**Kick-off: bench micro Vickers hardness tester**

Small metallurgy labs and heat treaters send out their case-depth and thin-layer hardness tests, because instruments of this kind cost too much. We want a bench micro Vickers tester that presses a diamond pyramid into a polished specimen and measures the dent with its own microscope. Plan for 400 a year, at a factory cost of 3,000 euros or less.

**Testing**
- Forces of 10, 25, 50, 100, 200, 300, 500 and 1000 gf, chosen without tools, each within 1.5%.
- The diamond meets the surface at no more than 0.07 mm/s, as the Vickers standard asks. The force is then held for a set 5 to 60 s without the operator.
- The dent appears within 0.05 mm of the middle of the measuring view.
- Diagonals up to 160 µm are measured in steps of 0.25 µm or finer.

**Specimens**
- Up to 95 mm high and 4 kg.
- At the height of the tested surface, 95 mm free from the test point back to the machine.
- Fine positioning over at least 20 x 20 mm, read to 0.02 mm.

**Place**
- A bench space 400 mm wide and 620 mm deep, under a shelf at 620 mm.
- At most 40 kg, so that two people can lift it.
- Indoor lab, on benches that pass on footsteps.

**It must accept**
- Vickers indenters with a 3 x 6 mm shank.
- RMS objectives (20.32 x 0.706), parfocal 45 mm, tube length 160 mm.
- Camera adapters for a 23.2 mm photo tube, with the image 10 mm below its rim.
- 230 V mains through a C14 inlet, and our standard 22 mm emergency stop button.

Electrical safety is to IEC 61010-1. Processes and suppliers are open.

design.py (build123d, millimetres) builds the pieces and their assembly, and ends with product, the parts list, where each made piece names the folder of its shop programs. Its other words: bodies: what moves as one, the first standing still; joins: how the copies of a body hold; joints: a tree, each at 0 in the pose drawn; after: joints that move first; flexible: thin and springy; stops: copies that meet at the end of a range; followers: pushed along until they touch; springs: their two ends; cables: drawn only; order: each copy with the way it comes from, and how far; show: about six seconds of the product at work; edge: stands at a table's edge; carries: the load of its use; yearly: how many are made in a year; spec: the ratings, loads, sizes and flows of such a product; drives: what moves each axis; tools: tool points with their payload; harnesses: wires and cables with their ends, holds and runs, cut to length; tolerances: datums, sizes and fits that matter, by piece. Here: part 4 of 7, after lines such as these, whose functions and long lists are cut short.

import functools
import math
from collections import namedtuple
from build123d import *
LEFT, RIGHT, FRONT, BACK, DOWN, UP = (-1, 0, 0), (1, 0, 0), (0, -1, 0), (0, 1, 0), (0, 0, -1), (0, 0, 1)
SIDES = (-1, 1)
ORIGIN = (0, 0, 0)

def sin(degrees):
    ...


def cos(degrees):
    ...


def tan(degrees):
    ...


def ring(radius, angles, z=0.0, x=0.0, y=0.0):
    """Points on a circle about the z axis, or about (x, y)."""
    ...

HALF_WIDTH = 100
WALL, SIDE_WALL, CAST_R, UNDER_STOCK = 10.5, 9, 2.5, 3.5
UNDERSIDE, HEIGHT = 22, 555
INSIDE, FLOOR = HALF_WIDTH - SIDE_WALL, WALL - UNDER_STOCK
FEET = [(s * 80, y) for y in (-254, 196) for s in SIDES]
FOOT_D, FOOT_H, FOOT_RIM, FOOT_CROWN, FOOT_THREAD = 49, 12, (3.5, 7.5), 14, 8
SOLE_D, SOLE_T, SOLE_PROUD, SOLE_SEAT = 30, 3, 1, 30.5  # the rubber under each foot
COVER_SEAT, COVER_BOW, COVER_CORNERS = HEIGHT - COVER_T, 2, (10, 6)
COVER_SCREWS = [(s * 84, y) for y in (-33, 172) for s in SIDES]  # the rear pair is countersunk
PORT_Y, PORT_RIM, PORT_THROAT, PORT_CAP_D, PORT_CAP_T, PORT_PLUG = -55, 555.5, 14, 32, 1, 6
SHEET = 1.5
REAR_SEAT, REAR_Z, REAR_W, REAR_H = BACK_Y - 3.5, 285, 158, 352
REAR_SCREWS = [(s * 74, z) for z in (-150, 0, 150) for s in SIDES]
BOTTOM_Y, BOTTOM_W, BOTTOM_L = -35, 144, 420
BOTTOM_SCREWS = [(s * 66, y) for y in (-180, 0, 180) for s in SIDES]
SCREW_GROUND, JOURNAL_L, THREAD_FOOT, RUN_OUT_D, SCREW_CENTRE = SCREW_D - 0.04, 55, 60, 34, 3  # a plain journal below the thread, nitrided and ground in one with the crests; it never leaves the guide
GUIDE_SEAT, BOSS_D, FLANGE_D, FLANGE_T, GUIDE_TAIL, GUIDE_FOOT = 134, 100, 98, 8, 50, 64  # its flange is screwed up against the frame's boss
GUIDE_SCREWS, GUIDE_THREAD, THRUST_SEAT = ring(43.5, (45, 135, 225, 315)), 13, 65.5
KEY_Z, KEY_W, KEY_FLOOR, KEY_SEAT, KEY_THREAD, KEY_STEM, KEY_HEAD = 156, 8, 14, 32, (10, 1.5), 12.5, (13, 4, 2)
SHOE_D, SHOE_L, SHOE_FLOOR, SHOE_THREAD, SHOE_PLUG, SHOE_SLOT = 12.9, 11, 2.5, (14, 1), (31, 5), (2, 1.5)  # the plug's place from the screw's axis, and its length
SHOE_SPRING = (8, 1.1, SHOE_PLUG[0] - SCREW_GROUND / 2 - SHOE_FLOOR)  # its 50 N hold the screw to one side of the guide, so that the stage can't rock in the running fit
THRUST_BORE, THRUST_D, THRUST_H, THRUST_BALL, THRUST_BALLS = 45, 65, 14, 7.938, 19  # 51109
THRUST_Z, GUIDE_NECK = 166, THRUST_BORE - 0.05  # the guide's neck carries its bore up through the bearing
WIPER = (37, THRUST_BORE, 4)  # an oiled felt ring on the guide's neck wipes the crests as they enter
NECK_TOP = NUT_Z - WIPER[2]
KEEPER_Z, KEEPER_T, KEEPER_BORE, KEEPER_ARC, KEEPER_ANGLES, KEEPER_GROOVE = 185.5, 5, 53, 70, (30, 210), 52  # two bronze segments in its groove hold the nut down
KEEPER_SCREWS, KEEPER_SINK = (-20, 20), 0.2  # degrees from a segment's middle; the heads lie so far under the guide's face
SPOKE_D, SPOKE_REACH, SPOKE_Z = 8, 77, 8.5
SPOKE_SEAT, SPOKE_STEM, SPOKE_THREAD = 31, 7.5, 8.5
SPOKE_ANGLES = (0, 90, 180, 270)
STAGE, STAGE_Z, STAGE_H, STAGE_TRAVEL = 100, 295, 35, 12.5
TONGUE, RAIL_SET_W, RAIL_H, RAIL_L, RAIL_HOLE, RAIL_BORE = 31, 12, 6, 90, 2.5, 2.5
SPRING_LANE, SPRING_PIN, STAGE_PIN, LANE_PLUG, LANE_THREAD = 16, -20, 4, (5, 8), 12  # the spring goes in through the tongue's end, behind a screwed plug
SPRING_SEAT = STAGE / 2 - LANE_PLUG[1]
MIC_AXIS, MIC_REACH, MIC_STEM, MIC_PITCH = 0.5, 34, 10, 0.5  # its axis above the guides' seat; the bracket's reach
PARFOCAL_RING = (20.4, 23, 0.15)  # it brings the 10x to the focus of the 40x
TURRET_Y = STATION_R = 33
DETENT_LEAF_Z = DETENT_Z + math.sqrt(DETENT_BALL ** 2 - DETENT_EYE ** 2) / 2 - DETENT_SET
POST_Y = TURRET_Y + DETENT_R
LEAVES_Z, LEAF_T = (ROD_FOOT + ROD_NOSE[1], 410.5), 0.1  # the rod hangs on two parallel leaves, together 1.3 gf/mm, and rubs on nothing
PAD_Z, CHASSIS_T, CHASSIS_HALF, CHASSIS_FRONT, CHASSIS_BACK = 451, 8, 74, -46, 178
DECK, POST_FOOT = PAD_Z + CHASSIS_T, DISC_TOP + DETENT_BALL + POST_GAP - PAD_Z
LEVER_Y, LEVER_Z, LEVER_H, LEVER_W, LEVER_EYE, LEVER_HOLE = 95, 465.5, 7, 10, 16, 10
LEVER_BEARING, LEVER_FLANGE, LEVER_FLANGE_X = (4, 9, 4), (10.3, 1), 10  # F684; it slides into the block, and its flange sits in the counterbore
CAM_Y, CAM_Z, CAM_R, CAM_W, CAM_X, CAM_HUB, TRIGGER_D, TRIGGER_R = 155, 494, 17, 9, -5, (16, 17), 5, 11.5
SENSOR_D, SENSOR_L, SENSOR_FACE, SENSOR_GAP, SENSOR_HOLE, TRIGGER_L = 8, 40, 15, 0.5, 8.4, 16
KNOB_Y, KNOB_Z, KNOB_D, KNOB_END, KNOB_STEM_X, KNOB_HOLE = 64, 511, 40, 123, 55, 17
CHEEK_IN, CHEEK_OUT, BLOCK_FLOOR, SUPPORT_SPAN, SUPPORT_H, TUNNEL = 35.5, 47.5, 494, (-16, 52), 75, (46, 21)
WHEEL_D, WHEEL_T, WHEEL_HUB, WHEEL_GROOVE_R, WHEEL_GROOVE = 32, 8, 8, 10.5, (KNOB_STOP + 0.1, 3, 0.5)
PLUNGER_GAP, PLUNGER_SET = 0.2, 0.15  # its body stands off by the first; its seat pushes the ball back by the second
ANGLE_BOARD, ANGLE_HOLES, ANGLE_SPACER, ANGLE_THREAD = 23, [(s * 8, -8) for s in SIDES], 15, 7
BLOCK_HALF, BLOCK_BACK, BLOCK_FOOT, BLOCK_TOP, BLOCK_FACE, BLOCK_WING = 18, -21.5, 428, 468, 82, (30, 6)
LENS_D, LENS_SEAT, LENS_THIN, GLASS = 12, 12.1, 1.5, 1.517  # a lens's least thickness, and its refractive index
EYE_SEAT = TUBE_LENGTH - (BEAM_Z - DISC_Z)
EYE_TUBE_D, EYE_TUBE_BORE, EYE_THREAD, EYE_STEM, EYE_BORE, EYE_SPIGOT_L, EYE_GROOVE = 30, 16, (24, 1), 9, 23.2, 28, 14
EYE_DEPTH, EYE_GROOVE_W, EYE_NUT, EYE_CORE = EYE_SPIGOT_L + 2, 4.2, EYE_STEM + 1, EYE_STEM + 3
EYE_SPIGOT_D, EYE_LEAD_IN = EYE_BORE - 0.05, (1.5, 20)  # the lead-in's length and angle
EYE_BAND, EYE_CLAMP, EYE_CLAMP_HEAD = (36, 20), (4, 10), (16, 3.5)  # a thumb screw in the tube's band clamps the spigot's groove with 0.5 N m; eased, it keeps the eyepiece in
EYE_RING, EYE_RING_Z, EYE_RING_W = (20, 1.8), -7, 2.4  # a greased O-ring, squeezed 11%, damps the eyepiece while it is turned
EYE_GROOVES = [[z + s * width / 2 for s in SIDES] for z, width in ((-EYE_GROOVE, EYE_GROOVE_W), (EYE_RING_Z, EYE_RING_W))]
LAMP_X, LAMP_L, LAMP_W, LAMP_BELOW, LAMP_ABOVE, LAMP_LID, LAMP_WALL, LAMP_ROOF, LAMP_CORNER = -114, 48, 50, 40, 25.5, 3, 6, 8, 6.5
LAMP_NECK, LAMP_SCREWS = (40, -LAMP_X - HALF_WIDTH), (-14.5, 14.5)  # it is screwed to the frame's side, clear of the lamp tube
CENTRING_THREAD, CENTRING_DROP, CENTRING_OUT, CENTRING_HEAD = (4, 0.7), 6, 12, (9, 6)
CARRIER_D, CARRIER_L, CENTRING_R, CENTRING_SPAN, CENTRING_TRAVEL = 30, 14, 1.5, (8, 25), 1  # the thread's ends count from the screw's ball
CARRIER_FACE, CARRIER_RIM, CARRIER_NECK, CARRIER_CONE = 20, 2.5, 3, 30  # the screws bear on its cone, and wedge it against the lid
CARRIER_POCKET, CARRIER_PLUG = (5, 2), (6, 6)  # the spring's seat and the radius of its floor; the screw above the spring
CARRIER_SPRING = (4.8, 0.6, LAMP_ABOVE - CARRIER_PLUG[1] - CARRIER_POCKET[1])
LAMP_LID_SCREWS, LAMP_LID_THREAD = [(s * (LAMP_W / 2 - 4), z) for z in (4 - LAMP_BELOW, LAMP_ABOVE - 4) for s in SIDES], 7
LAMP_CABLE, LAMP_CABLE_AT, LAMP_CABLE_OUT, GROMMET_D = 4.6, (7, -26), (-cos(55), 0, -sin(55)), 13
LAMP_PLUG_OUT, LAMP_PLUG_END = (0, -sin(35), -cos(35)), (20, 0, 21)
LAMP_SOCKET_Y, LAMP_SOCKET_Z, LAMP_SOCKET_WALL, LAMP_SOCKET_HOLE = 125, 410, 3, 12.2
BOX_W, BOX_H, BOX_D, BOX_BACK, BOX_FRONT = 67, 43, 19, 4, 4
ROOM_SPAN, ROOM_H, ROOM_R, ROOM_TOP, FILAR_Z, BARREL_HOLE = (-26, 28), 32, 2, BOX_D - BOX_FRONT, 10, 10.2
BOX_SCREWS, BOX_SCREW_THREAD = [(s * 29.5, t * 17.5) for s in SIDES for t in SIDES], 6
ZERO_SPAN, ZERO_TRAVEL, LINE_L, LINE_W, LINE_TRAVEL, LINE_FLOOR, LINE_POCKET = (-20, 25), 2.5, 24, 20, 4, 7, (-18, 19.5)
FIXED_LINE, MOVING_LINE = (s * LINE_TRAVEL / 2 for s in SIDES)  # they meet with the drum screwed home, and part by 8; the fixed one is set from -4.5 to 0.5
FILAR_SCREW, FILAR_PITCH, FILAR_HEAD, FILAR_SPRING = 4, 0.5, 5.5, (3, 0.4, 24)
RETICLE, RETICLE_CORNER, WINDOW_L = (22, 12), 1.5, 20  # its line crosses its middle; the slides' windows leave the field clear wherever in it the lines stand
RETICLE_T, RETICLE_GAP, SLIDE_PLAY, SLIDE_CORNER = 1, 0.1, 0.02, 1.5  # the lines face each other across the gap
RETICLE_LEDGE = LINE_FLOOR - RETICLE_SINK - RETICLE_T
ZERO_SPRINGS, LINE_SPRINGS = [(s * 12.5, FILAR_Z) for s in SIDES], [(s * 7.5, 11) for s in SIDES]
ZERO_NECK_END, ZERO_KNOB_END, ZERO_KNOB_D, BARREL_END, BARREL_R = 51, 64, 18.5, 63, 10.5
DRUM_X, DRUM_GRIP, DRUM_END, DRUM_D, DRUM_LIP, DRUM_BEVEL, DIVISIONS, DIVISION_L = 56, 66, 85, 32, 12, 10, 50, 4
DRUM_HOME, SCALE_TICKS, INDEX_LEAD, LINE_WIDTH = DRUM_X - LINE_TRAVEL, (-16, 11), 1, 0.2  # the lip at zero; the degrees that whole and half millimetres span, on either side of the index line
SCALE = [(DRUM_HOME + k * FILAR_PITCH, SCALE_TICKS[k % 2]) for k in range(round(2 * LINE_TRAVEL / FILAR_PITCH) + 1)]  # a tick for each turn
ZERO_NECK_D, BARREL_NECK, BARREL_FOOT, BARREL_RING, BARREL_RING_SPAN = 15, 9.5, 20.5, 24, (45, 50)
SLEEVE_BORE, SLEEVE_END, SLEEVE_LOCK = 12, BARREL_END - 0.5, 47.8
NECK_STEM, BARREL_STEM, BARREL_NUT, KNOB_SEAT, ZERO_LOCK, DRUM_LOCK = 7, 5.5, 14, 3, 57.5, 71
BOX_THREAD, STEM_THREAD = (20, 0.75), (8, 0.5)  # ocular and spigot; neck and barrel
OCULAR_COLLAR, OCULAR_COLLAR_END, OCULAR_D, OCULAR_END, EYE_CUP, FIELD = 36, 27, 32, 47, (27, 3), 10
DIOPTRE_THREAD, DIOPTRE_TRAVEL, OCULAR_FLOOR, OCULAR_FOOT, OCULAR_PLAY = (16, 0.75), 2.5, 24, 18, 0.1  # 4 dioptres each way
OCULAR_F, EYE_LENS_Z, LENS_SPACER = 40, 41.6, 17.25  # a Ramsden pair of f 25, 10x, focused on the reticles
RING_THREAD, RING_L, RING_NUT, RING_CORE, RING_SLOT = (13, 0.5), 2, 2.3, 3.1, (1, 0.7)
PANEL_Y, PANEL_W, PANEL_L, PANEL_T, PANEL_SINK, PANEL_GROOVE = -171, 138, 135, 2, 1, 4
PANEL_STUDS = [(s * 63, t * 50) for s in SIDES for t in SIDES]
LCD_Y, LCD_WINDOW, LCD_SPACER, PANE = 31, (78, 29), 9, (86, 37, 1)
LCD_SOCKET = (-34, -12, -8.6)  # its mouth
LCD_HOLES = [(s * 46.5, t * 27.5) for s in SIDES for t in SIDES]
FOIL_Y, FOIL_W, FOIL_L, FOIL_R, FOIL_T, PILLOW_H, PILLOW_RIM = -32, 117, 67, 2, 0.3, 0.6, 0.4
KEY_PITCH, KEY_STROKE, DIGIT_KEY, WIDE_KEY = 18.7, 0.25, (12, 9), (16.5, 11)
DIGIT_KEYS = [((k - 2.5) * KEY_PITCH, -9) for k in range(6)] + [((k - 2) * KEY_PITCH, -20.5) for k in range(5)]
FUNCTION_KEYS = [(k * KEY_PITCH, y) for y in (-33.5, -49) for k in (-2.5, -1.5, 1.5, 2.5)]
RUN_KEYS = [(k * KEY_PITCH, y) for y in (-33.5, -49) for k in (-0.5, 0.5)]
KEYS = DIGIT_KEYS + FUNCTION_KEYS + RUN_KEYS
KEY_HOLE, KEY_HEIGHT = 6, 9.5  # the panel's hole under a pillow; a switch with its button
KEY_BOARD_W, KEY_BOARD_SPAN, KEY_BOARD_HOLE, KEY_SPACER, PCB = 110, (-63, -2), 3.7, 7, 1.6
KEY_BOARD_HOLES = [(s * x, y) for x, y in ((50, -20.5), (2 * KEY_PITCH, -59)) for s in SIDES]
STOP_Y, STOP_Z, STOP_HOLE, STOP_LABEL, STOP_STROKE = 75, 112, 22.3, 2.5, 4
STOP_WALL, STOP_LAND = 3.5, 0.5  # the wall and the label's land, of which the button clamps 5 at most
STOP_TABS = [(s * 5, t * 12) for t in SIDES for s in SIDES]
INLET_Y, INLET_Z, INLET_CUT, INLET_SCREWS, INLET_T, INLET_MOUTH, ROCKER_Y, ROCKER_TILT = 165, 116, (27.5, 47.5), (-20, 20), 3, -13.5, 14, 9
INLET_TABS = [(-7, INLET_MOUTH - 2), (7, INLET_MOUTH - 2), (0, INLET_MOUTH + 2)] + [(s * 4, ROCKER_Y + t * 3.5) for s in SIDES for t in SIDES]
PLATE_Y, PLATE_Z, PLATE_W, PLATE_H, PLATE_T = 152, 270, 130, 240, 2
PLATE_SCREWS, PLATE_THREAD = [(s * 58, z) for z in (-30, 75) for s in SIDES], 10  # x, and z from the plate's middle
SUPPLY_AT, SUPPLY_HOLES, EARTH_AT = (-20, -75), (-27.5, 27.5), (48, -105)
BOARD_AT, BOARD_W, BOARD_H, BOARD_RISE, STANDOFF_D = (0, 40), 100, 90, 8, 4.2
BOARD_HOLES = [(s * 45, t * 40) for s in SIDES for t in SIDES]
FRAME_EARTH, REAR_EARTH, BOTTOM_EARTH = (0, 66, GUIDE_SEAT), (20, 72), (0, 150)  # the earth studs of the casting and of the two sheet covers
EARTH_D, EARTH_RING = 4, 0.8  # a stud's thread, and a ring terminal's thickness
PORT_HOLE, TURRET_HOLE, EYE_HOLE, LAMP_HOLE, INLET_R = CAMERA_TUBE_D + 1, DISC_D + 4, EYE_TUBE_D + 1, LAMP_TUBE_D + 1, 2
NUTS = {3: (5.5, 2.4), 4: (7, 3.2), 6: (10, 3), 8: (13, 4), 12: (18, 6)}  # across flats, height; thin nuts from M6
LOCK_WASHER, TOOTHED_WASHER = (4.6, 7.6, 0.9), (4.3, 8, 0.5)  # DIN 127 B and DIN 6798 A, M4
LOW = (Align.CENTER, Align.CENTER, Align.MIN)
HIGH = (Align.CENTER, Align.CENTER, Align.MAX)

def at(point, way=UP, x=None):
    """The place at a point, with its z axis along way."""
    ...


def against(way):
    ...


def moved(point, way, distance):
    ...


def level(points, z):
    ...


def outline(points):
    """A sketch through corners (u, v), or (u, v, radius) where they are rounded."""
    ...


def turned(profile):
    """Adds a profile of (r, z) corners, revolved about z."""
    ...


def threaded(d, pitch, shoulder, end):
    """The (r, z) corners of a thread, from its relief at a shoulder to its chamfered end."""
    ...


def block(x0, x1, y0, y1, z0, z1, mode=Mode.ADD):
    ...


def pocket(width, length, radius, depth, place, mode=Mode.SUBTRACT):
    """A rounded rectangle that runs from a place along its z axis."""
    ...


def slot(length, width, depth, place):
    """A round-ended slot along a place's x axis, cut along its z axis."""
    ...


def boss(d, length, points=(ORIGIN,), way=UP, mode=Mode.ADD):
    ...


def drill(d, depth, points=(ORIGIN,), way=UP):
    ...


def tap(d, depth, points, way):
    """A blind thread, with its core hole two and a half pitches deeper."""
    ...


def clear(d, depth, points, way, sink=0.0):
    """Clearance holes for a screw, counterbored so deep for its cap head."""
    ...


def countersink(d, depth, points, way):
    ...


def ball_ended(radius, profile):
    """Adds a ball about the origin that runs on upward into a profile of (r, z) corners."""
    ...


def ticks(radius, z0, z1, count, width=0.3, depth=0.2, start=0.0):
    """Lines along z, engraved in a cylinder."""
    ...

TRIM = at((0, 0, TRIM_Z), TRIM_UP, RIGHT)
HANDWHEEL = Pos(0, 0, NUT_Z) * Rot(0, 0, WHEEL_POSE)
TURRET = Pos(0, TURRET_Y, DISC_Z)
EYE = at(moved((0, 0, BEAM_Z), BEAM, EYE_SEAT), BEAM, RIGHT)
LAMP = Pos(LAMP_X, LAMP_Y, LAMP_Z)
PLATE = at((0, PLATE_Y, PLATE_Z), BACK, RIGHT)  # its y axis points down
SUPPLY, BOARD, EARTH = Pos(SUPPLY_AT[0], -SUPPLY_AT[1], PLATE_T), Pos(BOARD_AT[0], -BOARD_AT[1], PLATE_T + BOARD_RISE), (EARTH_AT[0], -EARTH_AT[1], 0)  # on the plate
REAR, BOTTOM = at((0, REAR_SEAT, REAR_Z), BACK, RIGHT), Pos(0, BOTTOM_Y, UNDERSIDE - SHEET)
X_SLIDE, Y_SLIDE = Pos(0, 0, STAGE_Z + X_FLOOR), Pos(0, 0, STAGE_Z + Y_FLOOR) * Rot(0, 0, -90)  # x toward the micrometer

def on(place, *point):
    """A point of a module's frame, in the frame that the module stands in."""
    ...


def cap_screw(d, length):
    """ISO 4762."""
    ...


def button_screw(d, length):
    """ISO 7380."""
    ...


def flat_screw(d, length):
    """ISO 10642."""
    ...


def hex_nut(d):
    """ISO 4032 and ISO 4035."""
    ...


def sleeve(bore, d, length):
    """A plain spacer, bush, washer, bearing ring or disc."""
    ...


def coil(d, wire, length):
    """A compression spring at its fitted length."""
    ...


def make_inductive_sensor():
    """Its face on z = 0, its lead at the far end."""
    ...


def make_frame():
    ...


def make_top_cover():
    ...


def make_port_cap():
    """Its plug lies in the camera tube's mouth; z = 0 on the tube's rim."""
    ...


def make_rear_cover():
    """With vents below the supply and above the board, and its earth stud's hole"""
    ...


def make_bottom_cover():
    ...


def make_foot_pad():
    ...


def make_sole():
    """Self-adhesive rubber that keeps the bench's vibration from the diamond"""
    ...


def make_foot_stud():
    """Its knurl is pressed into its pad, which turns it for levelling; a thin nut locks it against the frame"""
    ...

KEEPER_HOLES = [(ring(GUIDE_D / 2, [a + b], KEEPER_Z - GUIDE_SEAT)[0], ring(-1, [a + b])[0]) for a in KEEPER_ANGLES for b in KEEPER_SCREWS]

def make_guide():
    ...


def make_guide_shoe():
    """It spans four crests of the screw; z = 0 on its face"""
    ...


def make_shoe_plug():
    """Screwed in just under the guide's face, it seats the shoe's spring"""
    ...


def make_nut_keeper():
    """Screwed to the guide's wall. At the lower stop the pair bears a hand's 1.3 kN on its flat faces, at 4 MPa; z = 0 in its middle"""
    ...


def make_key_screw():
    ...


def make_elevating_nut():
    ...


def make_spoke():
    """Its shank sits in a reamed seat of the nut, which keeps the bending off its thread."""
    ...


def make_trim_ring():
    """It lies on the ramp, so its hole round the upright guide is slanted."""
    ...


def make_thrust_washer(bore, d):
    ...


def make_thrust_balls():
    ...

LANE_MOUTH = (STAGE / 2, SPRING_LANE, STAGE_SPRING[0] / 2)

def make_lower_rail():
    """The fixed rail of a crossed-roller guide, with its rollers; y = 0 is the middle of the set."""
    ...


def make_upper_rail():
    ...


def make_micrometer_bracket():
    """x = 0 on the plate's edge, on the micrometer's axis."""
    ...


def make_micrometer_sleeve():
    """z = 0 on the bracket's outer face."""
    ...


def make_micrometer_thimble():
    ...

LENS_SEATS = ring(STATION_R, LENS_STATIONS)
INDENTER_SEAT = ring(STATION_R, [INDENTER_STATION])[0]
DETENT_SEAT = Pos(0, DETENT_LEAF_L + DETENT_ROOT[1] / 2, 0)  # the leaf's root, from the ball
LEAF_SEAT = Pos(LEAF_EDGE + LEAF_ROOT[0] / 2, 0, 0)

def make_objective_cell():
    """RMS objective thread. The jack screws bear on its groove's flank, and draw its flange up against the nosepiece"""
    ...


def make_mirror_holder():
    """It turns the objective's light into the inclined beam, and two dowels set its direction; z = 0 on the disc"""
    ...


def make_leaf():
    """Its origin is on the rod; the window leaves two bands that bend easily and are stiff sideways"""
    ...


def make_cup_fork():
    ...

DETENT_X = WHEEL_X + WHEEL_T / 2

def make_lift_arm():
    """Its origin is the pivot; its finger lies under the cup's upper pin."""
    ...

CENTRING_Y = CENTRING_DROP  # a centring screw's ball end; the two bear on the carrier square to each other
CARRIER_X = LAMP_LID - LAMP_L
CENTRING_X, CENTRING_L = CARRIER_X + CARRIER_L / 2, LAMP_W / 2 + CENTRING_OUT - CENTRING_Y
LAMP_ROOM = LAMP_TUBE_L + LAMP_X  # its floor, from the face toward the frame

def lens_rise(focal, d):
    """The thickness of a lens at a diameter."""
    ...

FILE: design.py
def make_lens(focal):
    """Plano-convex or plano-concave, with its flat on z = 0."""
    middle, rim = (0, lens_rise(focal, 0)), (LENS_D / 2, lens_rise(focal, LENS_D))
    with BuildPart() as part:
        with BuildSketch(Plane.XZ):
            with BuildLine():
                Polyline(middle, (0, 0), (LENS_D / 2, 0), rim)
                TangentArc(middle, rim, tangent=(1, 0))
            make_face()
        revolve(axis=Axis.Z)
    return part.part


def make_eyepiece_tube():
    """Bore 23.2 for the eyepiece, with a band for the clamp screw's thread; z = 0 on the optical block."""
    length, r, bore = EYE_SEAT - BLOCK_FACE, EYE_TUBE_D / 2, EYE_TUBE_BORE / 2
    floor, seat, (lead, angle), band, step = length - EYE_DEPTH, EYE_BORE / 2, EYE_LEAD_IN, EYE_BAND[0] / 2, length - EYE_BAND[1]
    with BuildPart() as part:
        turned([(bore, -EYE_STEM), *threaded(*EYE_THREAD, 0, -EYE_STEM)[::-1], (r, 0), (r, step), (band - 0.5, step), (band, step + 0.5), (band, length - 0.5), (band - 0.5, length),
                (seat + lead * tan(angle), length), (seat, length - lead), (seat, floor), (bore, floor)])
        drill(EYE_CLAMP[0], band, [(0, 0, length - EYE_GROOVE)], BACK)
    return part.part


def make_lamp_house():
    """The origin is on the lamp's axis, on the face that carries its neck."""
    half, low, high = LAMP_W / 2, LAMP_WALL - LAMP_BELOW, LAMP_ABOVE - LAMP_ROOF
    with BuildPart() as part:
        block(CARRIER_X, 0, -half, half, -LAMP_BELOW, LAMP_ABOVE)
        boss(*LAMP_NECK, way=RIGHT)
        pocket(LAMP_W - 2 * LAMP_WALL, high - low, LAMP_CORNER, -CARRIER_X - LAMP_ROOM, at((CARRIER_X, 0, (low + high) / 2), RIGHT, BACK))
        drill(LAMP_HOLE, LAMP_ROOM + LAMP_NECK[1], [(-LAMP_ROOM, 0, 0)], RIGHT)
        clear(4, LAMP_ROOM + LAMP_NECK[1], [(-LAMP_ROOM, y, 0) for y in LAMP_SCREWS], RIGHT)
        drill(CENTRING_THREAD[0], LAMP_W, [(CENTRING_X, -half, -CENTRING_DROP)], BACK)
        drill(CARRIER_PLUG[0], LAMP_ABOVE, [(CENTRING_X, 0, 0)])
        tap(2.5, LAMP_LID_THREAD, [(CARRIER_X, y, z) for y, z in LAMP_LID_SCREWS], RIGHT)
    return part.part


def make_lamp_lid():
    """It closes the lamp house and passes the cable"""
    with BuildPart() as part:
        block(-LAMP_LID, 0, -LAMP_W / 2, LAMP_W / 2, -LAMP_BELOW, LAMP_ABOVE)
        countersink(2.5, LAMP_LID, [(-LAMP_LID, y, z) for y, z in LAMP_LID_SCREWS], RIGHT)
        drill(GROMMET_D, LAMP_LID, [(0, *LAMP_CABLE_AT)], LEFT)
    return part.part


def carrier_radius(z):
    """On the LED carrier's cone."""
    return math.hypot(CENTRING_Y, CENTRING_DROP) - CENTRING_R / cos(CARRIER_CONE) + (CARRIER_L / 2 - z) * tan(CARRIER_CONE)

def make_led_carrier():
    """The LED's heat sink; a spring holds it on the two centring screws, with its back against the lid"""
    r, face, neck = CARRIER_D / 2, CARRIER_FACE / 2, CARRIER_L - CARRIER_RIM
    cone = [(carrier_radius(z), z) for z in (CARRIER_RIM, neck - CARRIER_NECK)]
    with BuildPart() as part:
        turned([(0, 0), (r - 0.5, 0), (r, 0.5), (r, CARRIER_RIM), *cone, (cone[1][0], neck), (face, neck), (face, CARRIER_L), (0, CARRIER_L)])
        drill(CARRIER_POCKET[0], r, [(CARRIER_POCKET[1], 0, CARRIER_L / 2)], RIGHT)
    return part.part


def make_led():
    """A 3 W emitter on its star board."""
    with BuildPart() as part:
        turned([(0, 0), (10, 0), (10, 1.6), (4, 1.6), (4, 4), (2.8, 4), (2.8, 6.8, 2.7), (0, 6.8)])
    return part.part


def make_lamp_grommet():
    """Bonded to the cable's jacket, it takes a pull and leads the cable out downward; its origin is in the middle of the lid's hole"""
    r, half = GROMMET_D / 2, LAMP_LID / 2
    with BuildPart() as part:
        for d, start, length in ((2 * r + 2, half + 1.5, 1.5), (2 * r, half, LAMP_LID), (2 * r + 2, -half, 1.5)):
            boss(d, length, [(start, 0, 0)], LEFT)
        drill(LAMP_CABLE, 20, [moved(ORIGIN, LAMP_CABLE_OUT, -10)], LAMP_CABLE_OUT)
    return part.part


def make_centring_screw():
    """The origin is the centre of its ball end."""
    r, shank, start, head, end = CENTRING_HEAD[0] / 2, CENTRING_THREAD[0] / 2, CENTRING_SPAN[0], CENTRING_L, CENTRING_L + CENTRING_HEAD[1]
    with BuildPart() as part:
        ball_ended(CENTRING_R, [(CENTRING_R, start + CENTRING_R - shank), (shank, start), (shank, head), (r - 0.5, head), (r, head + 0.5), (r, end - 0.5), (r - 0.5, end), (0, end)])
        ticks(r, head, end, 24, 0.5, 0.25)  # knurl
    return part.part


def make_lamp_socket():
    """M12x1, two pins; z = 0 on the wall's inside."""
    with BuildPart() as part:
        turned([(0, -6.5), (6, -6.5), (6, -2), (7.5, -2), (7.5, 0), (6, 0), (6, 9.5), (4.8, 9.5), (4.8, 1), (0, 1)])
        boss(1, 3.5, [(s * 2.7, 0, -6.5) for s in SIDES], DOWN)
    return part.part


def make_lamp_socket_nut():
    with BuildPart() as part:
        with BuildSketch():
            RegularPolygon(7, 6, major_radius=False)
        extrude(amount=2)
        drill(12, 2)
    return part.part


def make_lamp_plug():
    """Angled, with a screwed ring; z = 0 on the wall's inside."""
    with BuildPart() as part:
        turned([(0, 1), (4.65, 1), (4.65, 9.5), (6, 9.5), (6, 5.2), (7.5, 5.2), (7.5, 13), (6.5, 13), (6.5, 28, 3), (0, 28)])
        boss(8, LAMP_PLUG_END[0], [LAMP_PLUG_END], LEFT)
    return part.part


# ---- Filar eyepiece. The zero slide carries one reticle, and within it the line slide with the other.

FILAR_LEFT, FILAR_RIGHT = (-BOX_W / 2, 0, FILAR_Z), (BOX_W / 2, 0, FILAR_Z)
LINE_SPAN = [MOVING_LINE + s * LINE_L / 2 for s in SIDES]
SPRING_HOLE, ZERO_SPRING_DEPTH, LINE_SPRING_DEPTH = FILAR_SPRING[0] + 0.2, FILAR_SPRING[2] - ROOM_SPAN[1] + ZERO_SPAN[1], FILAR_SPRING[2] + LINE_POCKET[0] - LINE_SPAN[0]
RETICLE_SEAT = [side + 0.1 for side in RETICLE]
ZERO_HEAD, DRUM_HEAD = BOX_W / 2 - NECK_STEM - ZERO_TRAVEL, ZERO_SPAN[1] - BARREL_STEM - LINE_TRAVEL  # under the screws' heads
ZERO_KNOB_X, DRUM_FLOOR = ZERO_NECK_END + ZERO_TRAVEL, BARREL_END + LINE_TRAVEL
ZERO_BORE_END, DRUM_BORE_END, DRUM_BORE = ZERO_KNOB_X + 8, DRUM_FLOOR + 10, BARREL_R + 0.2
INDEX_LINES = [(BARREL_RING / 2, BARREL_RING_SPAN[0] + 1, BARREL_RING_SPAN[1]), (BARREL_R, DRUM_HOME - INDEX_LEAD, SCALE[-1][0] + INDEX_LEAD)]  # radius, from, to
OCULAR_SHOULDER = OCULAR_FLOOR + DIOPTRE_TRAVEL
LENS_SPACER_Z = EYE_LENS_Z - lens_rise(OCULAR_F, FIELD) - LENS_SPACER
FIELD_LENS_Z = round(LENS_SPACER_Z - lens_rise(OCULAR_F, FIELD), 2)


def make_eyepiece_body():
    with BuildPart() as part:
        block(-BOX_W / 2, BOX_W / 2, -BOX_H / 2, BOX_H / 2, BOX_BACK, BOX_D)
        chamfer(part.faces().sort_by(Axis.Z)[-1].edges(), 0.5)
        pocket(ROOM_SPAN[1] - ROOM_SPAN[0], ROOM_H, ROOM_R, ROOM_TOP - BOX_BACK, Pos(sum(ROOM_SPAN) / 2, 0, BOX_BACK))
        drill(BOX_THREAD[0], BOX_D)
        drill(STEM_THREAD[0], 10, [FILAR_LEFT], RIGHT)
        drill(BARREL_HOLE, 10, [FILAR_RIGHT], LEFT)
        tap(2.5, BOX_SCREW_THREAD, level(BOX_SCREWS, BOX_BACK), UP)
    return part.part


def make_eyepiece_cover():
    with BuildPart() as part:
        Box(BOX_W, BOX_H, BOX_BACK, align=LOW)
        drill(BOX_THREAD[0], BOX_BACK)
        countersink(2.5, BOX_BACK, level(BOX_SCREWS, 0), UP)
    return part.part


def make_eyepiece_spigot():
    """For a 23.2 tube, with a groove for the clamp screw and one for the friction ring"""
    r, root, bore = EYE_SPIGOT_D / 2, EYE_RING[0] / 2, EYE_TUBE_BORE / 2
    grooves = [corner for low, high in EYE_GROOVES for corner in ((r, low), (root, low), (root, high), (r, high))]
    with BuildPart() as part:
        turned([(bore, -EYE_SPIGOT_L), (r - 0.5, -EYE_SPIGOT_L), (r, 0.5 - EYE_SPIGOT_L), *grooves, (r, 0),
                *threaded(*BOX_THREAD, 0, BOX_BACK - 0.3), (bore, BOX_BACK - 0.3)])
    return part.part


def make_zero_slide():
    """It carries the fixed line, the barrel and the line slide"""
    (left, right), (start, end), foot = ZERO_SPAN, LINE_POCKET, BOX_BACK + SLIDE_PLAY
    with BuildPart() as part:
        pocket(right - left, ROOM_H - 2 * SLIDE_PLAY, SLIDE_CORNER, ROOM_TOP - SLIDE_PLAY - foot, Pos((left + right) / 2, 0, foot), Mode.ADD)
        pocket(end - start, LINE_W, SLIDE_CORNER, 10, Pos((start + end) / 2, 0, LINE_FLOOR))
        slot(WINDOW_L, FIELD, LINE_FLOOR, Pos(FIXED_LINE, 0, 0))
        pocket(*RETICLE_SEAT, RETICLE_CORNER, RETICLE_LEDGE - LINE_FLOOR, Pos(FIXED_LINE, 0, LINE_FLOOR))
        drill(STEM_THREAD[0], right - end, [(end, 0, FILAR_Z)], RIGHT)
        drill(SPRING_HOLE, ZERO_SPRING_DEPTH, [(right, y, z) for y, z in ZERO_SPRINGS], LEFT)
    return part.part


def make_line_slide():
    """It carries the measuring line"""
    floor = LINE_FLOOR + SLIDE_PLAY
    with BuildPart() as part:
        block(*LINE_SPAN, SLIDE_PLAY - LINE_W / 2, LINE_W / 2 - SLIDE_PLAY, floor, ROOM_TOP - 2 * SLIDE_PLAY)
        slot(WINDOW_L, FIELD, ROOM_TOP, Pos(MOVING_LINE, 0, 0))
        pocket(*RETICLE_SEAT, RETICLE_CORNER, RETICLE_T + RETICLE_GAP, Pos(MOVING_LINE, 0, floor))
        drill(SPRING_HOLE, LINE_SPRING_DEPTH, [(LINE_SPAN[0], y, z) for y, z in LINE_SPRINGS], RIGHT)
    return part.part


def make_reticle():
    with BuildPart() as part:
        Box(*RETICLE, RETICLE_T, align=LOW)
        chamfer(part.edges().filter_by(Axis.Z), RETICLE_CORNER)
    return part.part


def make_zero_neck():
    """This and the next six have z = 0 on the eyepiece's axis."""
    wall, bore, r = BOX_W / 2, FILAR_SCREW / 2, ZERO_NECK_D / 2
    with BuildPart() as part:
        turned([(bore, wall - NECK_STEM), *threaded(*STEM_THREAD, wall, wall - NECK_STEM)[::-1], (r, wall), (r, ZERO_NECK_END - 0.5), (r - 0.5, ZERO_NECK_END), (bore, ZERO_NECK_END)])
    return part.part


def filar_screw(tip, head, shoulder, end):
    """M4x0.5; its head pushes a slide and stops the screw on its way out"""
    r, seat = FILAR_SCREW / 2, KNOB_SEAT / 2 - 0.015
    turned([(0, tip), (1.2, tip), (FILAR_HEAD / 2, tip + 0.5), (FILAR_HEAD / 2, head), (r, head), (r, shoulder), (seat, shoulder), (seat, end - 0.3), (seat - 0.3, end), (0, end)])


def make_zero_screw():
    with BuildPart() as part:
        filar_screw(-ZERO_SPAN[0], ZERO_HEAD, ZERO_KNOB_X, ZERO_BORE_END - 0.5)
    return part.part


def make_zero_knob():
    start, r, bore = ZERO_KNOB_X, ZERO_KNOB_D / 2, KNOB_SEAT / 2
    with BuildPart() as part:
        turned([(0, ZERO_BORE_END), (bore, ZERO_BORE_END), (bore, start), (r - 1, start), (r, start + 1), (r, ZERO_KNOB_END - 1), (r - 1, ZERO_KNOB_END), (0, ZERO_KNOB_END)])
        ticks(r, start, ZERO_KNOB_END, 36, 0.7, 0.3)  # knurl
        tap(3, r + KNOB_SEAT, [(-r, 0, ZERO_LOCK)], RIGHT)
    return part.part


def make_barrel():
    """The drum screw's nut; the drum stops on its end at zero."""
    stem, shoulder, bore, step = ZERO_SPAN[1], BOX_W / 2 + ZERO_TRAVEL + 0.2, FILAR_SCREW / 2, BARREL_RING_SPAN[0]
    neck, foot, seat = BARREL_NECK / 2, BARREL_FOOT / 2, SLEEVE_BORE / 2 - 0.015
    with BuildPart() as part:
        turned([(bore + 0.25, stem - BARREL_STEM), *threaded(*STEM_THREAD, stem, stem - BARREL_STEM)[::-1], (neck, stem), (neck, shoulder), (foot, shoulder), (foot, step),
                (seat, step), (seat, BARREL_END - 0.3), (seat - 0.3, BARREL_END), (bore, BARREL_END), (bore, BARREL_END - BARREL_NUT), (bore + 0.25, BARREL_END - BARREL_NUT)])
    return part.part


def scale_tick(z, angle):
    """The middle of a tick that runs from the index line through an angle, and its length."""
    return Rot(0, 0, angle / 2) * Pos(BARREL_R, 0, z), 2 * BARREL_R * sin(abs(angle) / 2)


def make_scale_sleeve():
    """With the index line and the scale. Once the barrel is tight, it is turned to face the eye and locked."""
    bore, collar, (start, end) = SLEEVE_BORE / 2, BARREL_RING / 2, BARREL_RING_SPAN
    with BuildPart() as part:
        turned([(bore, start), (BARREL_FOOT / 2, start), (collar, start + 0.5), (collar, end), (BARREL_R, end), (BARREL_R, SLEEVE_END), (bore, SLEEVE_END)])
        for place, length in (scale_tick(*tick) for tick in SCALE):
            with Locations(place):
                Box(0.4, length, LINE_WIDTH, mode=Mode.SUBTRACT)
        for line in INDEX_LINES:
            ticks(*line, 1, LINE_WIDTH)
        drill(3, collar, [(0, 0, SLEEVE_LOCK)], LEFT)
    return part.part


def make_drum():
    """With the scale of a turn's parts."""
    floor, bore, r = DRUM_FLOOR, KNOB_SEAT / 2, DRUM_D / 2
    with BuildPart() as part:
        turned([(DRUM_BORE, DRUM_X), (DRUM_LIP, DRUM_X), (DRUM_LIP + (DRUM_GRIP - 2 - DRUM_X) * tan(DRUM_BEVEL), DRUM_GRIP - 2), (r, DRUM_GRIP), (r, DRUM_END - 1), (r - 1, DRUM_END),
                (0, DRUM_END), (0, DRUM_BORE_END), (bore, DRUM_BORE_END), (bore, floor), (DRUM_BORE, floor)])
        with Locations((0, 0, DRUM_X)), PolarLocations(DRUM_LIP, DIVISIONS), Locations(Rot(0, DRUM_BEVEL, 0)):
            Box(0.3, 0.25, DIVISION_L, align=LOW, mode=Mode.SUBTRACT)
        ticks(r, DRUM_GRIP, DRUM_END, 60, 0.7, 0.3, 3)  # knurl
        tap(3, r + KNOB_SEAT, [(r, 0, DRUM_LOCK)], LEFT)
    return part.part


def make_drum_screw():
    with BuildPart() as part:
        filar_screw(LINE_SPAN[1], DRUM_HEAD, DRUM_FLOOR, DRUM_BORE_END - 0.5)
    return part.part


def make_ocular_collar():
    """The ocular screws in and out of it in damping grease, and stops on its floor."""
    r, bore, mouth, foot = OCULAR_COLLAR / 2, DIOPTRE_THREAD[0] / 2, OCULAR_D / 2 + OCULAR_PLAY, ROOM_TOP + 0.2
    with BuildPart() as part:
        turned([(bore, foot), *threaded(*BOX_THREAD, BOX_D, foot)[::-1], (r, BOX_D), (r, OCULAR_COLLAR_END - 0.5), (r - 0.5, OCULAR_COLLAR_END),
                (mouth, OCULAR_COLLAR_END), (mouth, OCULAR_FLOOR), (bore, OCULAR_FLOOR)])
        ticks(r, BOX_D, OCULAR_COLLAR_END, 60, 0.8, 0.3)  # knurl
    return part.part


def make_ocular():
    """Turned, it focuses the eye on the lines; its lenses go in from below, against the lip round the eye hole."""
    r, (cup, depth), (thread, pitch) = OCULAR_D / 2, EYE_CUP, RING_THREAD
    with BuildPart() as part:
        turned([(FIELD / 2, OCULAR_FOOT), *threaded(*DIOPTRE_THREAD, OCULAR_SHOULDER, OCULAR_FOOT)[::-1], (r, OCULAR_SHOULDER), (r, OCULAR_END - 1), (r - 1, OCULAR_END),
                (cup / 2, OCULAR_END), (cup / 2 - 0.5, OCULAR_END - depth), (FIELD / 2, OCULAR_END - depth)])
        for d, length in ((LENS_SEAT, EYE_LENS_Z - OCULAR_FOOT), (thread - pitch, RING_CORE), (thread, RING_NUT)):
            drill(d, length, [(0, 0, OCULAR_FOOT)])
    return part.part


def make_lens_spacer():
    """Its ends bear on the lenses' curved faces"""
    with BuildPart() as part:
        add(sleeve(FIELD, LENS_D, LENS_SPACER))
    return part.part


def make_lens_ring():
    """It clamps both lenses and their spacer; z = 0 on the ocular's foot"""
    (d, pitch), (width, depth), nose, top = RING_THREAD, RING_SLOT, LENS_D / 2 - 0.1, FIELD_LENS_Z - OCULAR_FOOT
    with BuildPart() as part:
        turned([(FIELD / 2, 0), (d / 2, 0), (d / 2, RING_L - 0.7 * pitch), (d / 2 - 0.7 * pitch, RING_L), (nose, RING_L), (nose, top), (FIELD / 2, top)])
        block(-d, d, -width / 2, width / 2, 0, depth, Mode.SUBTRACT)
    return part.part


# ---- Panel

KEY_BOARD_Z, LCD_Z = -PANEL_T - KEY_SPACER, -PANEL_T - LCD_SPACER
LCD_STUDS = [(x, LCD_Y + y) for x, y in LCD_HOLES]


def pillows(z, mode=Mode.ADD):
    """An oval pad at each key, on the foil's underside at z = 0 or on its face."""
    for (w, h), points in ((DIGIT_KEY, DIGIT_KEYS), (WIDE_KEY, FUNCTION_KEYS + RUN_KEYS)):
        with BuildPart(mode=Mode.PRIVATE) as pillow:
            for rise, inset in ((0, 0), (PILLOW_H, PILLOW_RIM)):
                with BuildSketch(Plane.XY.offset(rise)):
                    Ellipse((w + z) / 2 - inset, (h + z) / 2 - inset)
            loft(ruled=True)
        with Locations(*level(points, z)):
            add(pillow.part, mode=mode)


def make_panel():
    with BuildPart() as part:
        pocket(PANEL_W, PANEL_L, 3, PANEL_T, Pos(0, 0, -PANEL_T), Mode.ADD)
        pocket(*LCD_WINDOW, 1, -PANEL_T, Pos(0, LCD_Y, 0))
        drill(KEY_HOLE, PANEL_T, level(KEYS, 0), DOWN)
    return part.part


def make_key_foil():
    """One closed, self-adhesive film that seals the panel, embossed over each switch."""
    with BuildPart() as part:
        pocket(FOIL_W, FOIL_L, FOIL_R, FOIL_T, Pos(0, FOIL_Y, 0), Mode.ADD)
        pillows(FOIL_T)
        pillows(0, Mode.SUBTRACT)
    return part.part


def make_display_pane():
    """Glued all round behind the panel's window, it seals it."""
    width, length, thick = PANE
    with BuildPart() as part:
        pocket(width, length, 2, thick, Pos(), Mode.ADD)
    return part.part


def make_key_switch():
    """A tactile switch 6 x 6."""
    with BuildPart() as part:
        Box(6, 6, 3.5, align=LOW)
        with GridLocations(7.5, 4.5, 2, 2):
            Box(1.5, 0.7, 0.3, align=LOW)
        drill(3.7, 1.3, [(0, 0, 3.5)], DOWN)
    return part.part


def make_key_switch_button():
    with BuildPart() as part:
        boss(3.5, KEY_HEIGHT - 2.7, [(0, 0, 2.7)])
    return part.part


def make_key_board():
    """The bare board under the keys"""
    with BuildPart() as part:
        pocket(KEY_BOARD_W, KEY_BOARD_SPAN[1] - KEY_BOARD_SPAN[0], 3, PCB, Pos(0, sum(KEY_BOARD_SPAN) / 2, 0), Mode.ADD)
        drill(KEY_BOARD_HOLE, PCB, level(KEY_BOARD_HOLES, 0))
    return part.part


def make_display_board():
    """A 2004A module; z = 0 on its board's front."""
    with BuildPart() as part:
        Box(98, 60, PCB, align=HIGH)
        boss(16, 2, [(s * 19.6, -2, -PCB) for s in SIDES], DOWN)
        drill(3.5, PCB, level(LCD_HOLES, 0), DOWN)
        with Locations(LCD_SOCKET):
            Box(13.6, 7, -PCB - LCD_SOCKET[2], align=LOW)
            Box(12.5, 5.9, 5.2, align=LOW, mode=Mode.SUBTRACT)
    return part.part


def make_display_screen():
    with BuildPart() as part:
        Box(95.8, 38.5, 7.1, align=LOW)
    return part.part


def make_display_bezel():
    with BuildPart() as part:
        Box(96.8, 39.5, 7.6, align=LOW)
        Box(95.8, 38.5, 7.1, align=LOW, mode=Mode.SUBTRACT)
        Box(76, 25.2, 7.6, align=LOW, mode=Mode.SUBTRACT)
    return part.part


# ---- Mains parts and the electrics plate


def make_stop_body():
    """A 22 mm stop button; z = 0 on the wall's outside."""
    with BuildPart() as part:
        turned([(0, -15), (11, -15), (11, STOP_LAND), (12.5, STOP_LAND), (12.5, 4), (11.5, 4), (11.5, 14), (0, 14)])
    return part.part


def make_stop_head():
    with BuildPart() as part:
        turned([(0, 14 + STOP_STROKE), (11.6, 14 + STOP_STROKE), (11.6, 8), (13, 8), (13, 18), (15.5, 20), (15.5, 25.5, 1.5), (12, 27), (0, 27.5)])
        drill(5, 12, ring(17.4, range(0, 360, 45), 17))
        with BuildSketch(Plane.XY.offset(26.5)) as arrows:
            for angle in (0, 120, 240):
                SlotArc(CenterArc((0, 0), 8.5, angle, 75), 1.4)
        extrude(arrows.sketch, 2, dir=UP, mode=Mode.SUBTRACT)
    return part.part


def make_stop_contacts():
    """Two breaking contacts on the body's end"""
    with BuildPart() as part:
        block(-14.5, 14.5, -14.5, 14.5, -21, -15)
        block(-10, 10, -19, 19, -39, -21)
        with Locations(*level(STOP_TABS, -39)):
            Box(0.8, 4.8, 8, align=HIGH)
    return part.part


def make_stop_label():
    with BuildPart() as part:
        turned([(11.1, 0), (20, 0), (20, 1), (13.5, STOP_LABEL), (12.6, STOP_LABEL), (12.6, STOP_LAND), (11.1, STOP_LAND)])
    return part.part


def inlet_mouth(inset):
    """IEC 60320 C14."""
    w, h = 12.3 - inset, 8.3 - inset
    return Pos(0, INLET_MOUTH) * outline([(-w, -h), (w, -h), (w, h - 5), (w - 5, h), (5 - w, h), (-w, h - 5)])


def make_inlet():
    """With switch and fuse drawer; z = 0 on the wall's outside."""
    with BuildPart() as part:
        with BuildSketch():
            RectangleRounded(31, 51.5, 2)
            with Locations(*[(x, 0) for x in INLET_SCREWS]):
                Circle(5)
            with Locations(*[Rot(0, 0, a) for a in (0, 180)]):
                Polygon((15, -25.4), (24.4, -2.2), (24.4, 2.2), (15, 25.4), align=None)
        extrude(amount=INLET_T)
        pocket(INLET_CUT[0] - 0.4, INLET_CUT[1] - 0.4, 2.3, -24, Pos(), Mode.ADD)
        extrude(Pos(0, 0, INLET_T) * inlet_mouth(0), 16.5, dir=DOWN, mode=Mode.SUBTRACT)
        block(-9.6, 9.6, ROCKER_Y - 6.5, ROCKER_Y + 6.5, INLET_T - 9, INLET_T, Mode.SUBTRACT)
        block(-12, 12, -3.7, 4.3, INLET_T - 1.5, INLET_T, Mode.SUBTRACT)
        block(-11.5, 11.5, -2.2, 3.8, INLET_T - 1.5, INLET_T)
        with Locations(*[(x, y, -24) for x, y in INLET_TABS]):
            Box(0.8, 4.8, 8, align=HIGH)
        countersink(3, INLET_T, [(x, 0, INLET_T) for x in INLET_SCREWS], DOWN)
    return part.part


def make_rocker():
    with BuildPart() as part:
        extrude(Plane.XZ * outline([(-8.8, 3.2), (0, 1.8), (8.8, 3.2), (8.2, -3), (-8.2, -3)]), 6.3, both=True)
    return part.part


def make_mains_plug():
    """IEC 60320 C13."""
    with BuildPart() as part:
        extrude(Pos(0, 0, INLET_T + 1) * inlet_mouth(0.1), 17.5, dir=DOWN)
        for z, w, h in ((INLET_T + 1, 27, 19), (18, 25, 17), (24, 16, 14)):
            with BuildSketch(Plane.XY.offset(z)), Locations((0, INLET_MOUTH)):
                RectangleRounded(w, h, 4)
        loft(ruled=True)
        boss(13, 30, [(0, INLET_MOUTH, 0)])
    return part.part


def make_electrics_plate():
    """It carries supply, control board and earth stud"""
    with BuildPart() as part:
        pocket(PLATE_W, PLATE_H, 5, PLATE_T, Pos(), Mode.ADD)
        clear(4, PLATE_T, [(x, -z, 0) for x, z in PLATE_SCREWS], UP)
        clear(3, PLATE_T, [on(SUPPLY, x, 0, -PLATE_T) for x in SUPPLY_HOLES], UP)
        drill(STANDOFF_D, PLATE_T, [on(BOARD, x, y, -PLATE_T - BOARD_RISE) for x, y in BOARD_HOLES])
        drill(EARTH_D, PLATE_T, [EARTH])
    return part.part


def make_supply():
    """12 V, 25 W; its five terminals are at +x."""
    with BuildPart() as part:
        block(-39, 25, -25.5, 25.5, 0, 28)
        block(25, 39, -25.5, 25.5, 0, 1.5)
        block(25, 37, -23.25, 16.35, 0, 15)
        with Locations(*[(31, -22.5 + 7.62 * k, 0) for k in range(6)]):
            Box(12, 1.5, 23, align=LOW)
        drill(5, 1, [(8 * i - 27, 8 * j - 12, 28) for i in range(6) for j in range(4)], DOWN)
        drill(3, 2, [(x, 0, 0) for x in SUPPLY_HOLES])
    return part.part


def make_control_board():
    """The bare board"""
    with BuildPart() as part:
        pocket(BOARD_W, BOARD_H, 3, PCB, Pos(), Mode.ADD)
        drill(3.2, PCB, level(BOARD_HOLES, 0))
    return part.part


# ---- Assembly

HERE = Pos()
CHASSIS = Pos(0, 0, PAD_Z)
SLIDES = (X_SLIDE, Y_SLIDE)
RAILS = [slide * Rot(0, 0, a) * Pos(0, TONGUE + RAIL_SET_W / 2, 0) for slide in SLIDES for a in (0, 180)]
MICROMETERS = [slide * at((STAGE / 2 + MIC_REACH, 0, MIC_AXIS), RIGHT, UP) for slide in SLIDES]
BRACKETS = [slide * Pos(STAGE / 2, 0, MIC_AXIS) for slide in SLIDES]
SPRING_ENDS = [(x, *LANE_MOUTH[1:]) for x in (SPRING_PIN + STAGE_PIN / 2, SPRING_SEAT)]
LOW_POWER = TURRET * Pos(moved(LENS_SEATS[1], DOWN, PARFOCAL_RING[2]))
INDENTER = TURRET * Pos(INDENTER_SEAT)
INDENTER_XY = on(INDENTER, 0, 0, 0)[:2]
LEAF_ROOTS = [Pos(0, TURRET_Y, z) * LEAF_SEAT for z in LEAVES_Z]
LEAF_CLAMPS = [LEAF_ROOTS[0] * Rot(180, 0, 0), LEAF_ROOTS[1] * Pos(0, 0, LEAF_T)]
DETENT_LEAF = Pos(0, POST_Y, DETENT_LEAF_Z)
DETENT_CLAMP = DETENT_LEAF * DETENT_SEAT * Rot(180, 0, 0)
KNOB_PLUNGER = Pos(DETENT_X, KNOB_Y, KNOB_Z - WHEEL_D / 2 - PLUNGER_GAP)
EYE_CLAMP_SEAT = EYE * at((0, EYE_RING[0] / 2 + EYE_CLAMP[1], -EYE_GROOVE), BACK)
CAM_SENSORS = [(SENSOR_FACE, CAM_Y + s * TRIGGER_R, CAM_Z) for s in SIDES]
LEVER_RINGS = [at((s * (LEVER_FLANGE_X + LEVER_FLANGE[1] - LEVER_BEARING[2]), LEVER_Y, LEVER_Z), (s, 0, 0)) for s in SIDES]
LAMP_SOCKET = at((LAMP_SOCKET_WALL - HALF_WIDTH, LAMP_SOCKET_Y, LAMP_SOCKET_Z), LEFT, LAMP_PLUG_OUT)
GROMMET = on(LAMP, CARRIER_X - LAMP_LID / 2, *LAMP_CABLE_AT)
CENTRING_BALLS = [on(LAMP, CENTRING_X, s * CENTRING_Y, -CENTRING_DROP) for s in SIDES]
CARRIER_SPRING_ENDS = [on(LAMP, CENTRING_X, 0, CARRIER_POCKET[1] + z) for z in (0, CARRIER_SPRING[2])]
ANGLE_X = -CHEEK_OUT - ANGLE_SPACER
ZERO_SPRING_X, LINE_SPRING_X = ROOM_SPAN[1] - FILAR_SPRING[2], LINE_POCKET[0]
STUDS = PANEL_STUDS + LCD_STUDS + KEY_BOARD_HOLES
PANEL_WALL = PANEL_SINK - WALL
EARTH_SEATS = [PLATE * Pos(EARTH) * Pos(0, 0, PLATE_T), at(moved(FRAME_EARTH, DOWN, TOOTHED_WASHER[2]), DOWN), REAR * at((*REAR_EARTH, 0), DOWN), BOTTOM * Pos(*BOTTOM_EARTH, SHEET)]
EARTH_LOCK = EARTH_RING + LOCK_WASHER[2]
EARTH_LUGS = [seat * Pos(0, 0, NUTS[EARTH_D][1]) for seat in EARTH_SEATS]
EARTH_LUGS += [EARTH_LUGS[k] * Pos(0, 0, tier * (EARTH_LOCK + NUTS[EARTH_D][1])) for k, tier in ((0, 1), (1, 1), (1, 2))]  # the inlet's earth lies alone under the first nut
PANEL_TIES = [((-INSIDE, y, z), RIGHT, way) for y, z, way in ((-160, 65, BACK), (-70, 65, BACK), (20, 65, BACK), (110, 65, BACK), (200, 135, UP), (200, 215, UP))]
WALL_TIES = PANEL_TIES + [((INSIDE, 210, 135), LEFT, UP), ((INSIDE, 205, 430), LEFT, UP)]
TIES = WALL_TIES + [((x, y, DECK), UP, way) for x, y, way in ((-55, 166, FRONT), (-58, 100, FRONT), (58, 95, BACK))]  # a mount's place, the way it faces, the way its bundle runs

if __name__ == "__main__":
    pad, stud, sole, spoke, holder, fork, arm = make_foot_pad(), make_foot_stud(), make_sole(), make_spoke(), make_mirror_holder(), make_cup_fork(), make_lift_arm()
    lower_rail, upper_rail, bracket, mic_sleeve, thimble = make_lower_rail(), make_upper_rail(), make_micrometer_bracket(), make_micrometer_sleeve(), make_micrometer_thimble()
    leaf, cell, switch, button, sensor, centring = make_leaf(), make_objective_cell(), make_key_switch(), make_key_switch_button(), make_inductive_sensor(), make_centring_screw()
    assembly = Compound(children=[
        HERE * make_frame(),  # Frame-1
        Pos(0, 0, COVER_SEAT) * make_top_cover(),  # Top cover-1
        *[Pos(x, y, HEIGHT) * button_screw(5, 12) for x, y in COVER_SCREWS[:2]],  # Cover screw
        *[Pos(x, y, HEIGHT) * flat_screw(5, 12) for x, y in COVER_SCREWS[2:]],  # Flush cover screw
        Pos(0, PORT_Y, PORT_RIM) * make_port_cap(),  # Port cap-1
        REAR * make_rear_cover(),  # Rear cover-1
        *[at((x, REAR_SEAT + SHEET, REAR_Z + z), BACK) * button_screw(4, 8) for x, z in REAR_SCREWS],  # Rear screw
        BOTTOM * make_bottom_cover(),  # Bottom cover-1
        *[at((x, BOTTOM_Y + y, UNDERSIDE - SHEET), DOWN) * button_screw(4, 8) for x, y in BOTTOM_SCREWS],  # Bottom screw
        *[Pos(x, y, 0) * pad for x, y in FEET],  # Foot pad
        *[Pos(x, y, FOOT_H) * stud for x, y in FEET],  # Foot stud
        *[Pos(x, y, SOLE_T) * sole for x, y in FEET],  # Sole
        *[Pos(x, y, UNDERSIDE - NUTS[FOOT_THREAD][1]) * Rot(0, 0, 30) * hex_nut(FOOT_THREAD) for x, y in FEET],  # Foot nut

        Pos(0, 0, GUIDE_SEAT) * make_guide(),  # Guide-1
        *[at(p, DOWN) * cap_screw(5, 20) for p in level(GUIDE_SCREWS, GUIDE_SEAT - FLANGE_T)],  # Guide screw
        at((0, KEY_SEAT, KEY_Z), BACK) * make_key_screw(),  # Key screw-1
        at((SCREW_GROUND / 2, 0, KEY_Z), RIGHT) * make_guide_shoe(),  # Guide shoe-1
        at((SCREW_GROUND / 2 + SHOE_FLOOR, 0, KEY_Z), RIGHT) * coil(*SHOE_SPRING),  # Shoe spring-1
        at((SHOE_PLUG[0], 0, KEY_Z), RIGHT) * make_shoe_plug(),  # Shoe plug-1
        Pos(0, 0, NECK_TOP) * sleeve(*WIPER),  # Wiper-1
        TRIM * make_trim_ring(),  # Trim ring-1
        Pos(0, 0, THRUST_Z) * make_thrust_washer(THRUST_BORE, THRUST_D - 0.2),  # Thrust shaft washer-1
        Pos(0, 0, THRUST_Z + THRUST_H / 2) * make_thrust_balls(),  # Thrust balls-1
        at((0, 0, THRUST_Z + THRUST_H), DOWN) * make_thrust_washer(THRUST_BORE + 2, THRUST_D),  # Thrust seat washer-1
        *[Pos(0, 0, KEEPER_Z) * Rot(0, 0, a) * make_nut_keeper() for a in KEEPER_ANGLES],  # Nut keeper
        *[Pos(0, 0, GUIDE_SEAT) * at(moved(mouth, inward, KEEPER_SINK), against(inward)) * flat_screw(3, 10) for mouth, inward in KEEPER_HOLES],  # Nut keeper screw
        HANDWHEEL * make_elevating_nut(),  # Elevating nut-1
        *[HANDWHEEL * Rot(0, 0, a) * at((SPOKE_SEAT, 0, SPOKE_Z), RIGHT) * spoke for a in SPOKE_ANGLES],  # Spoke
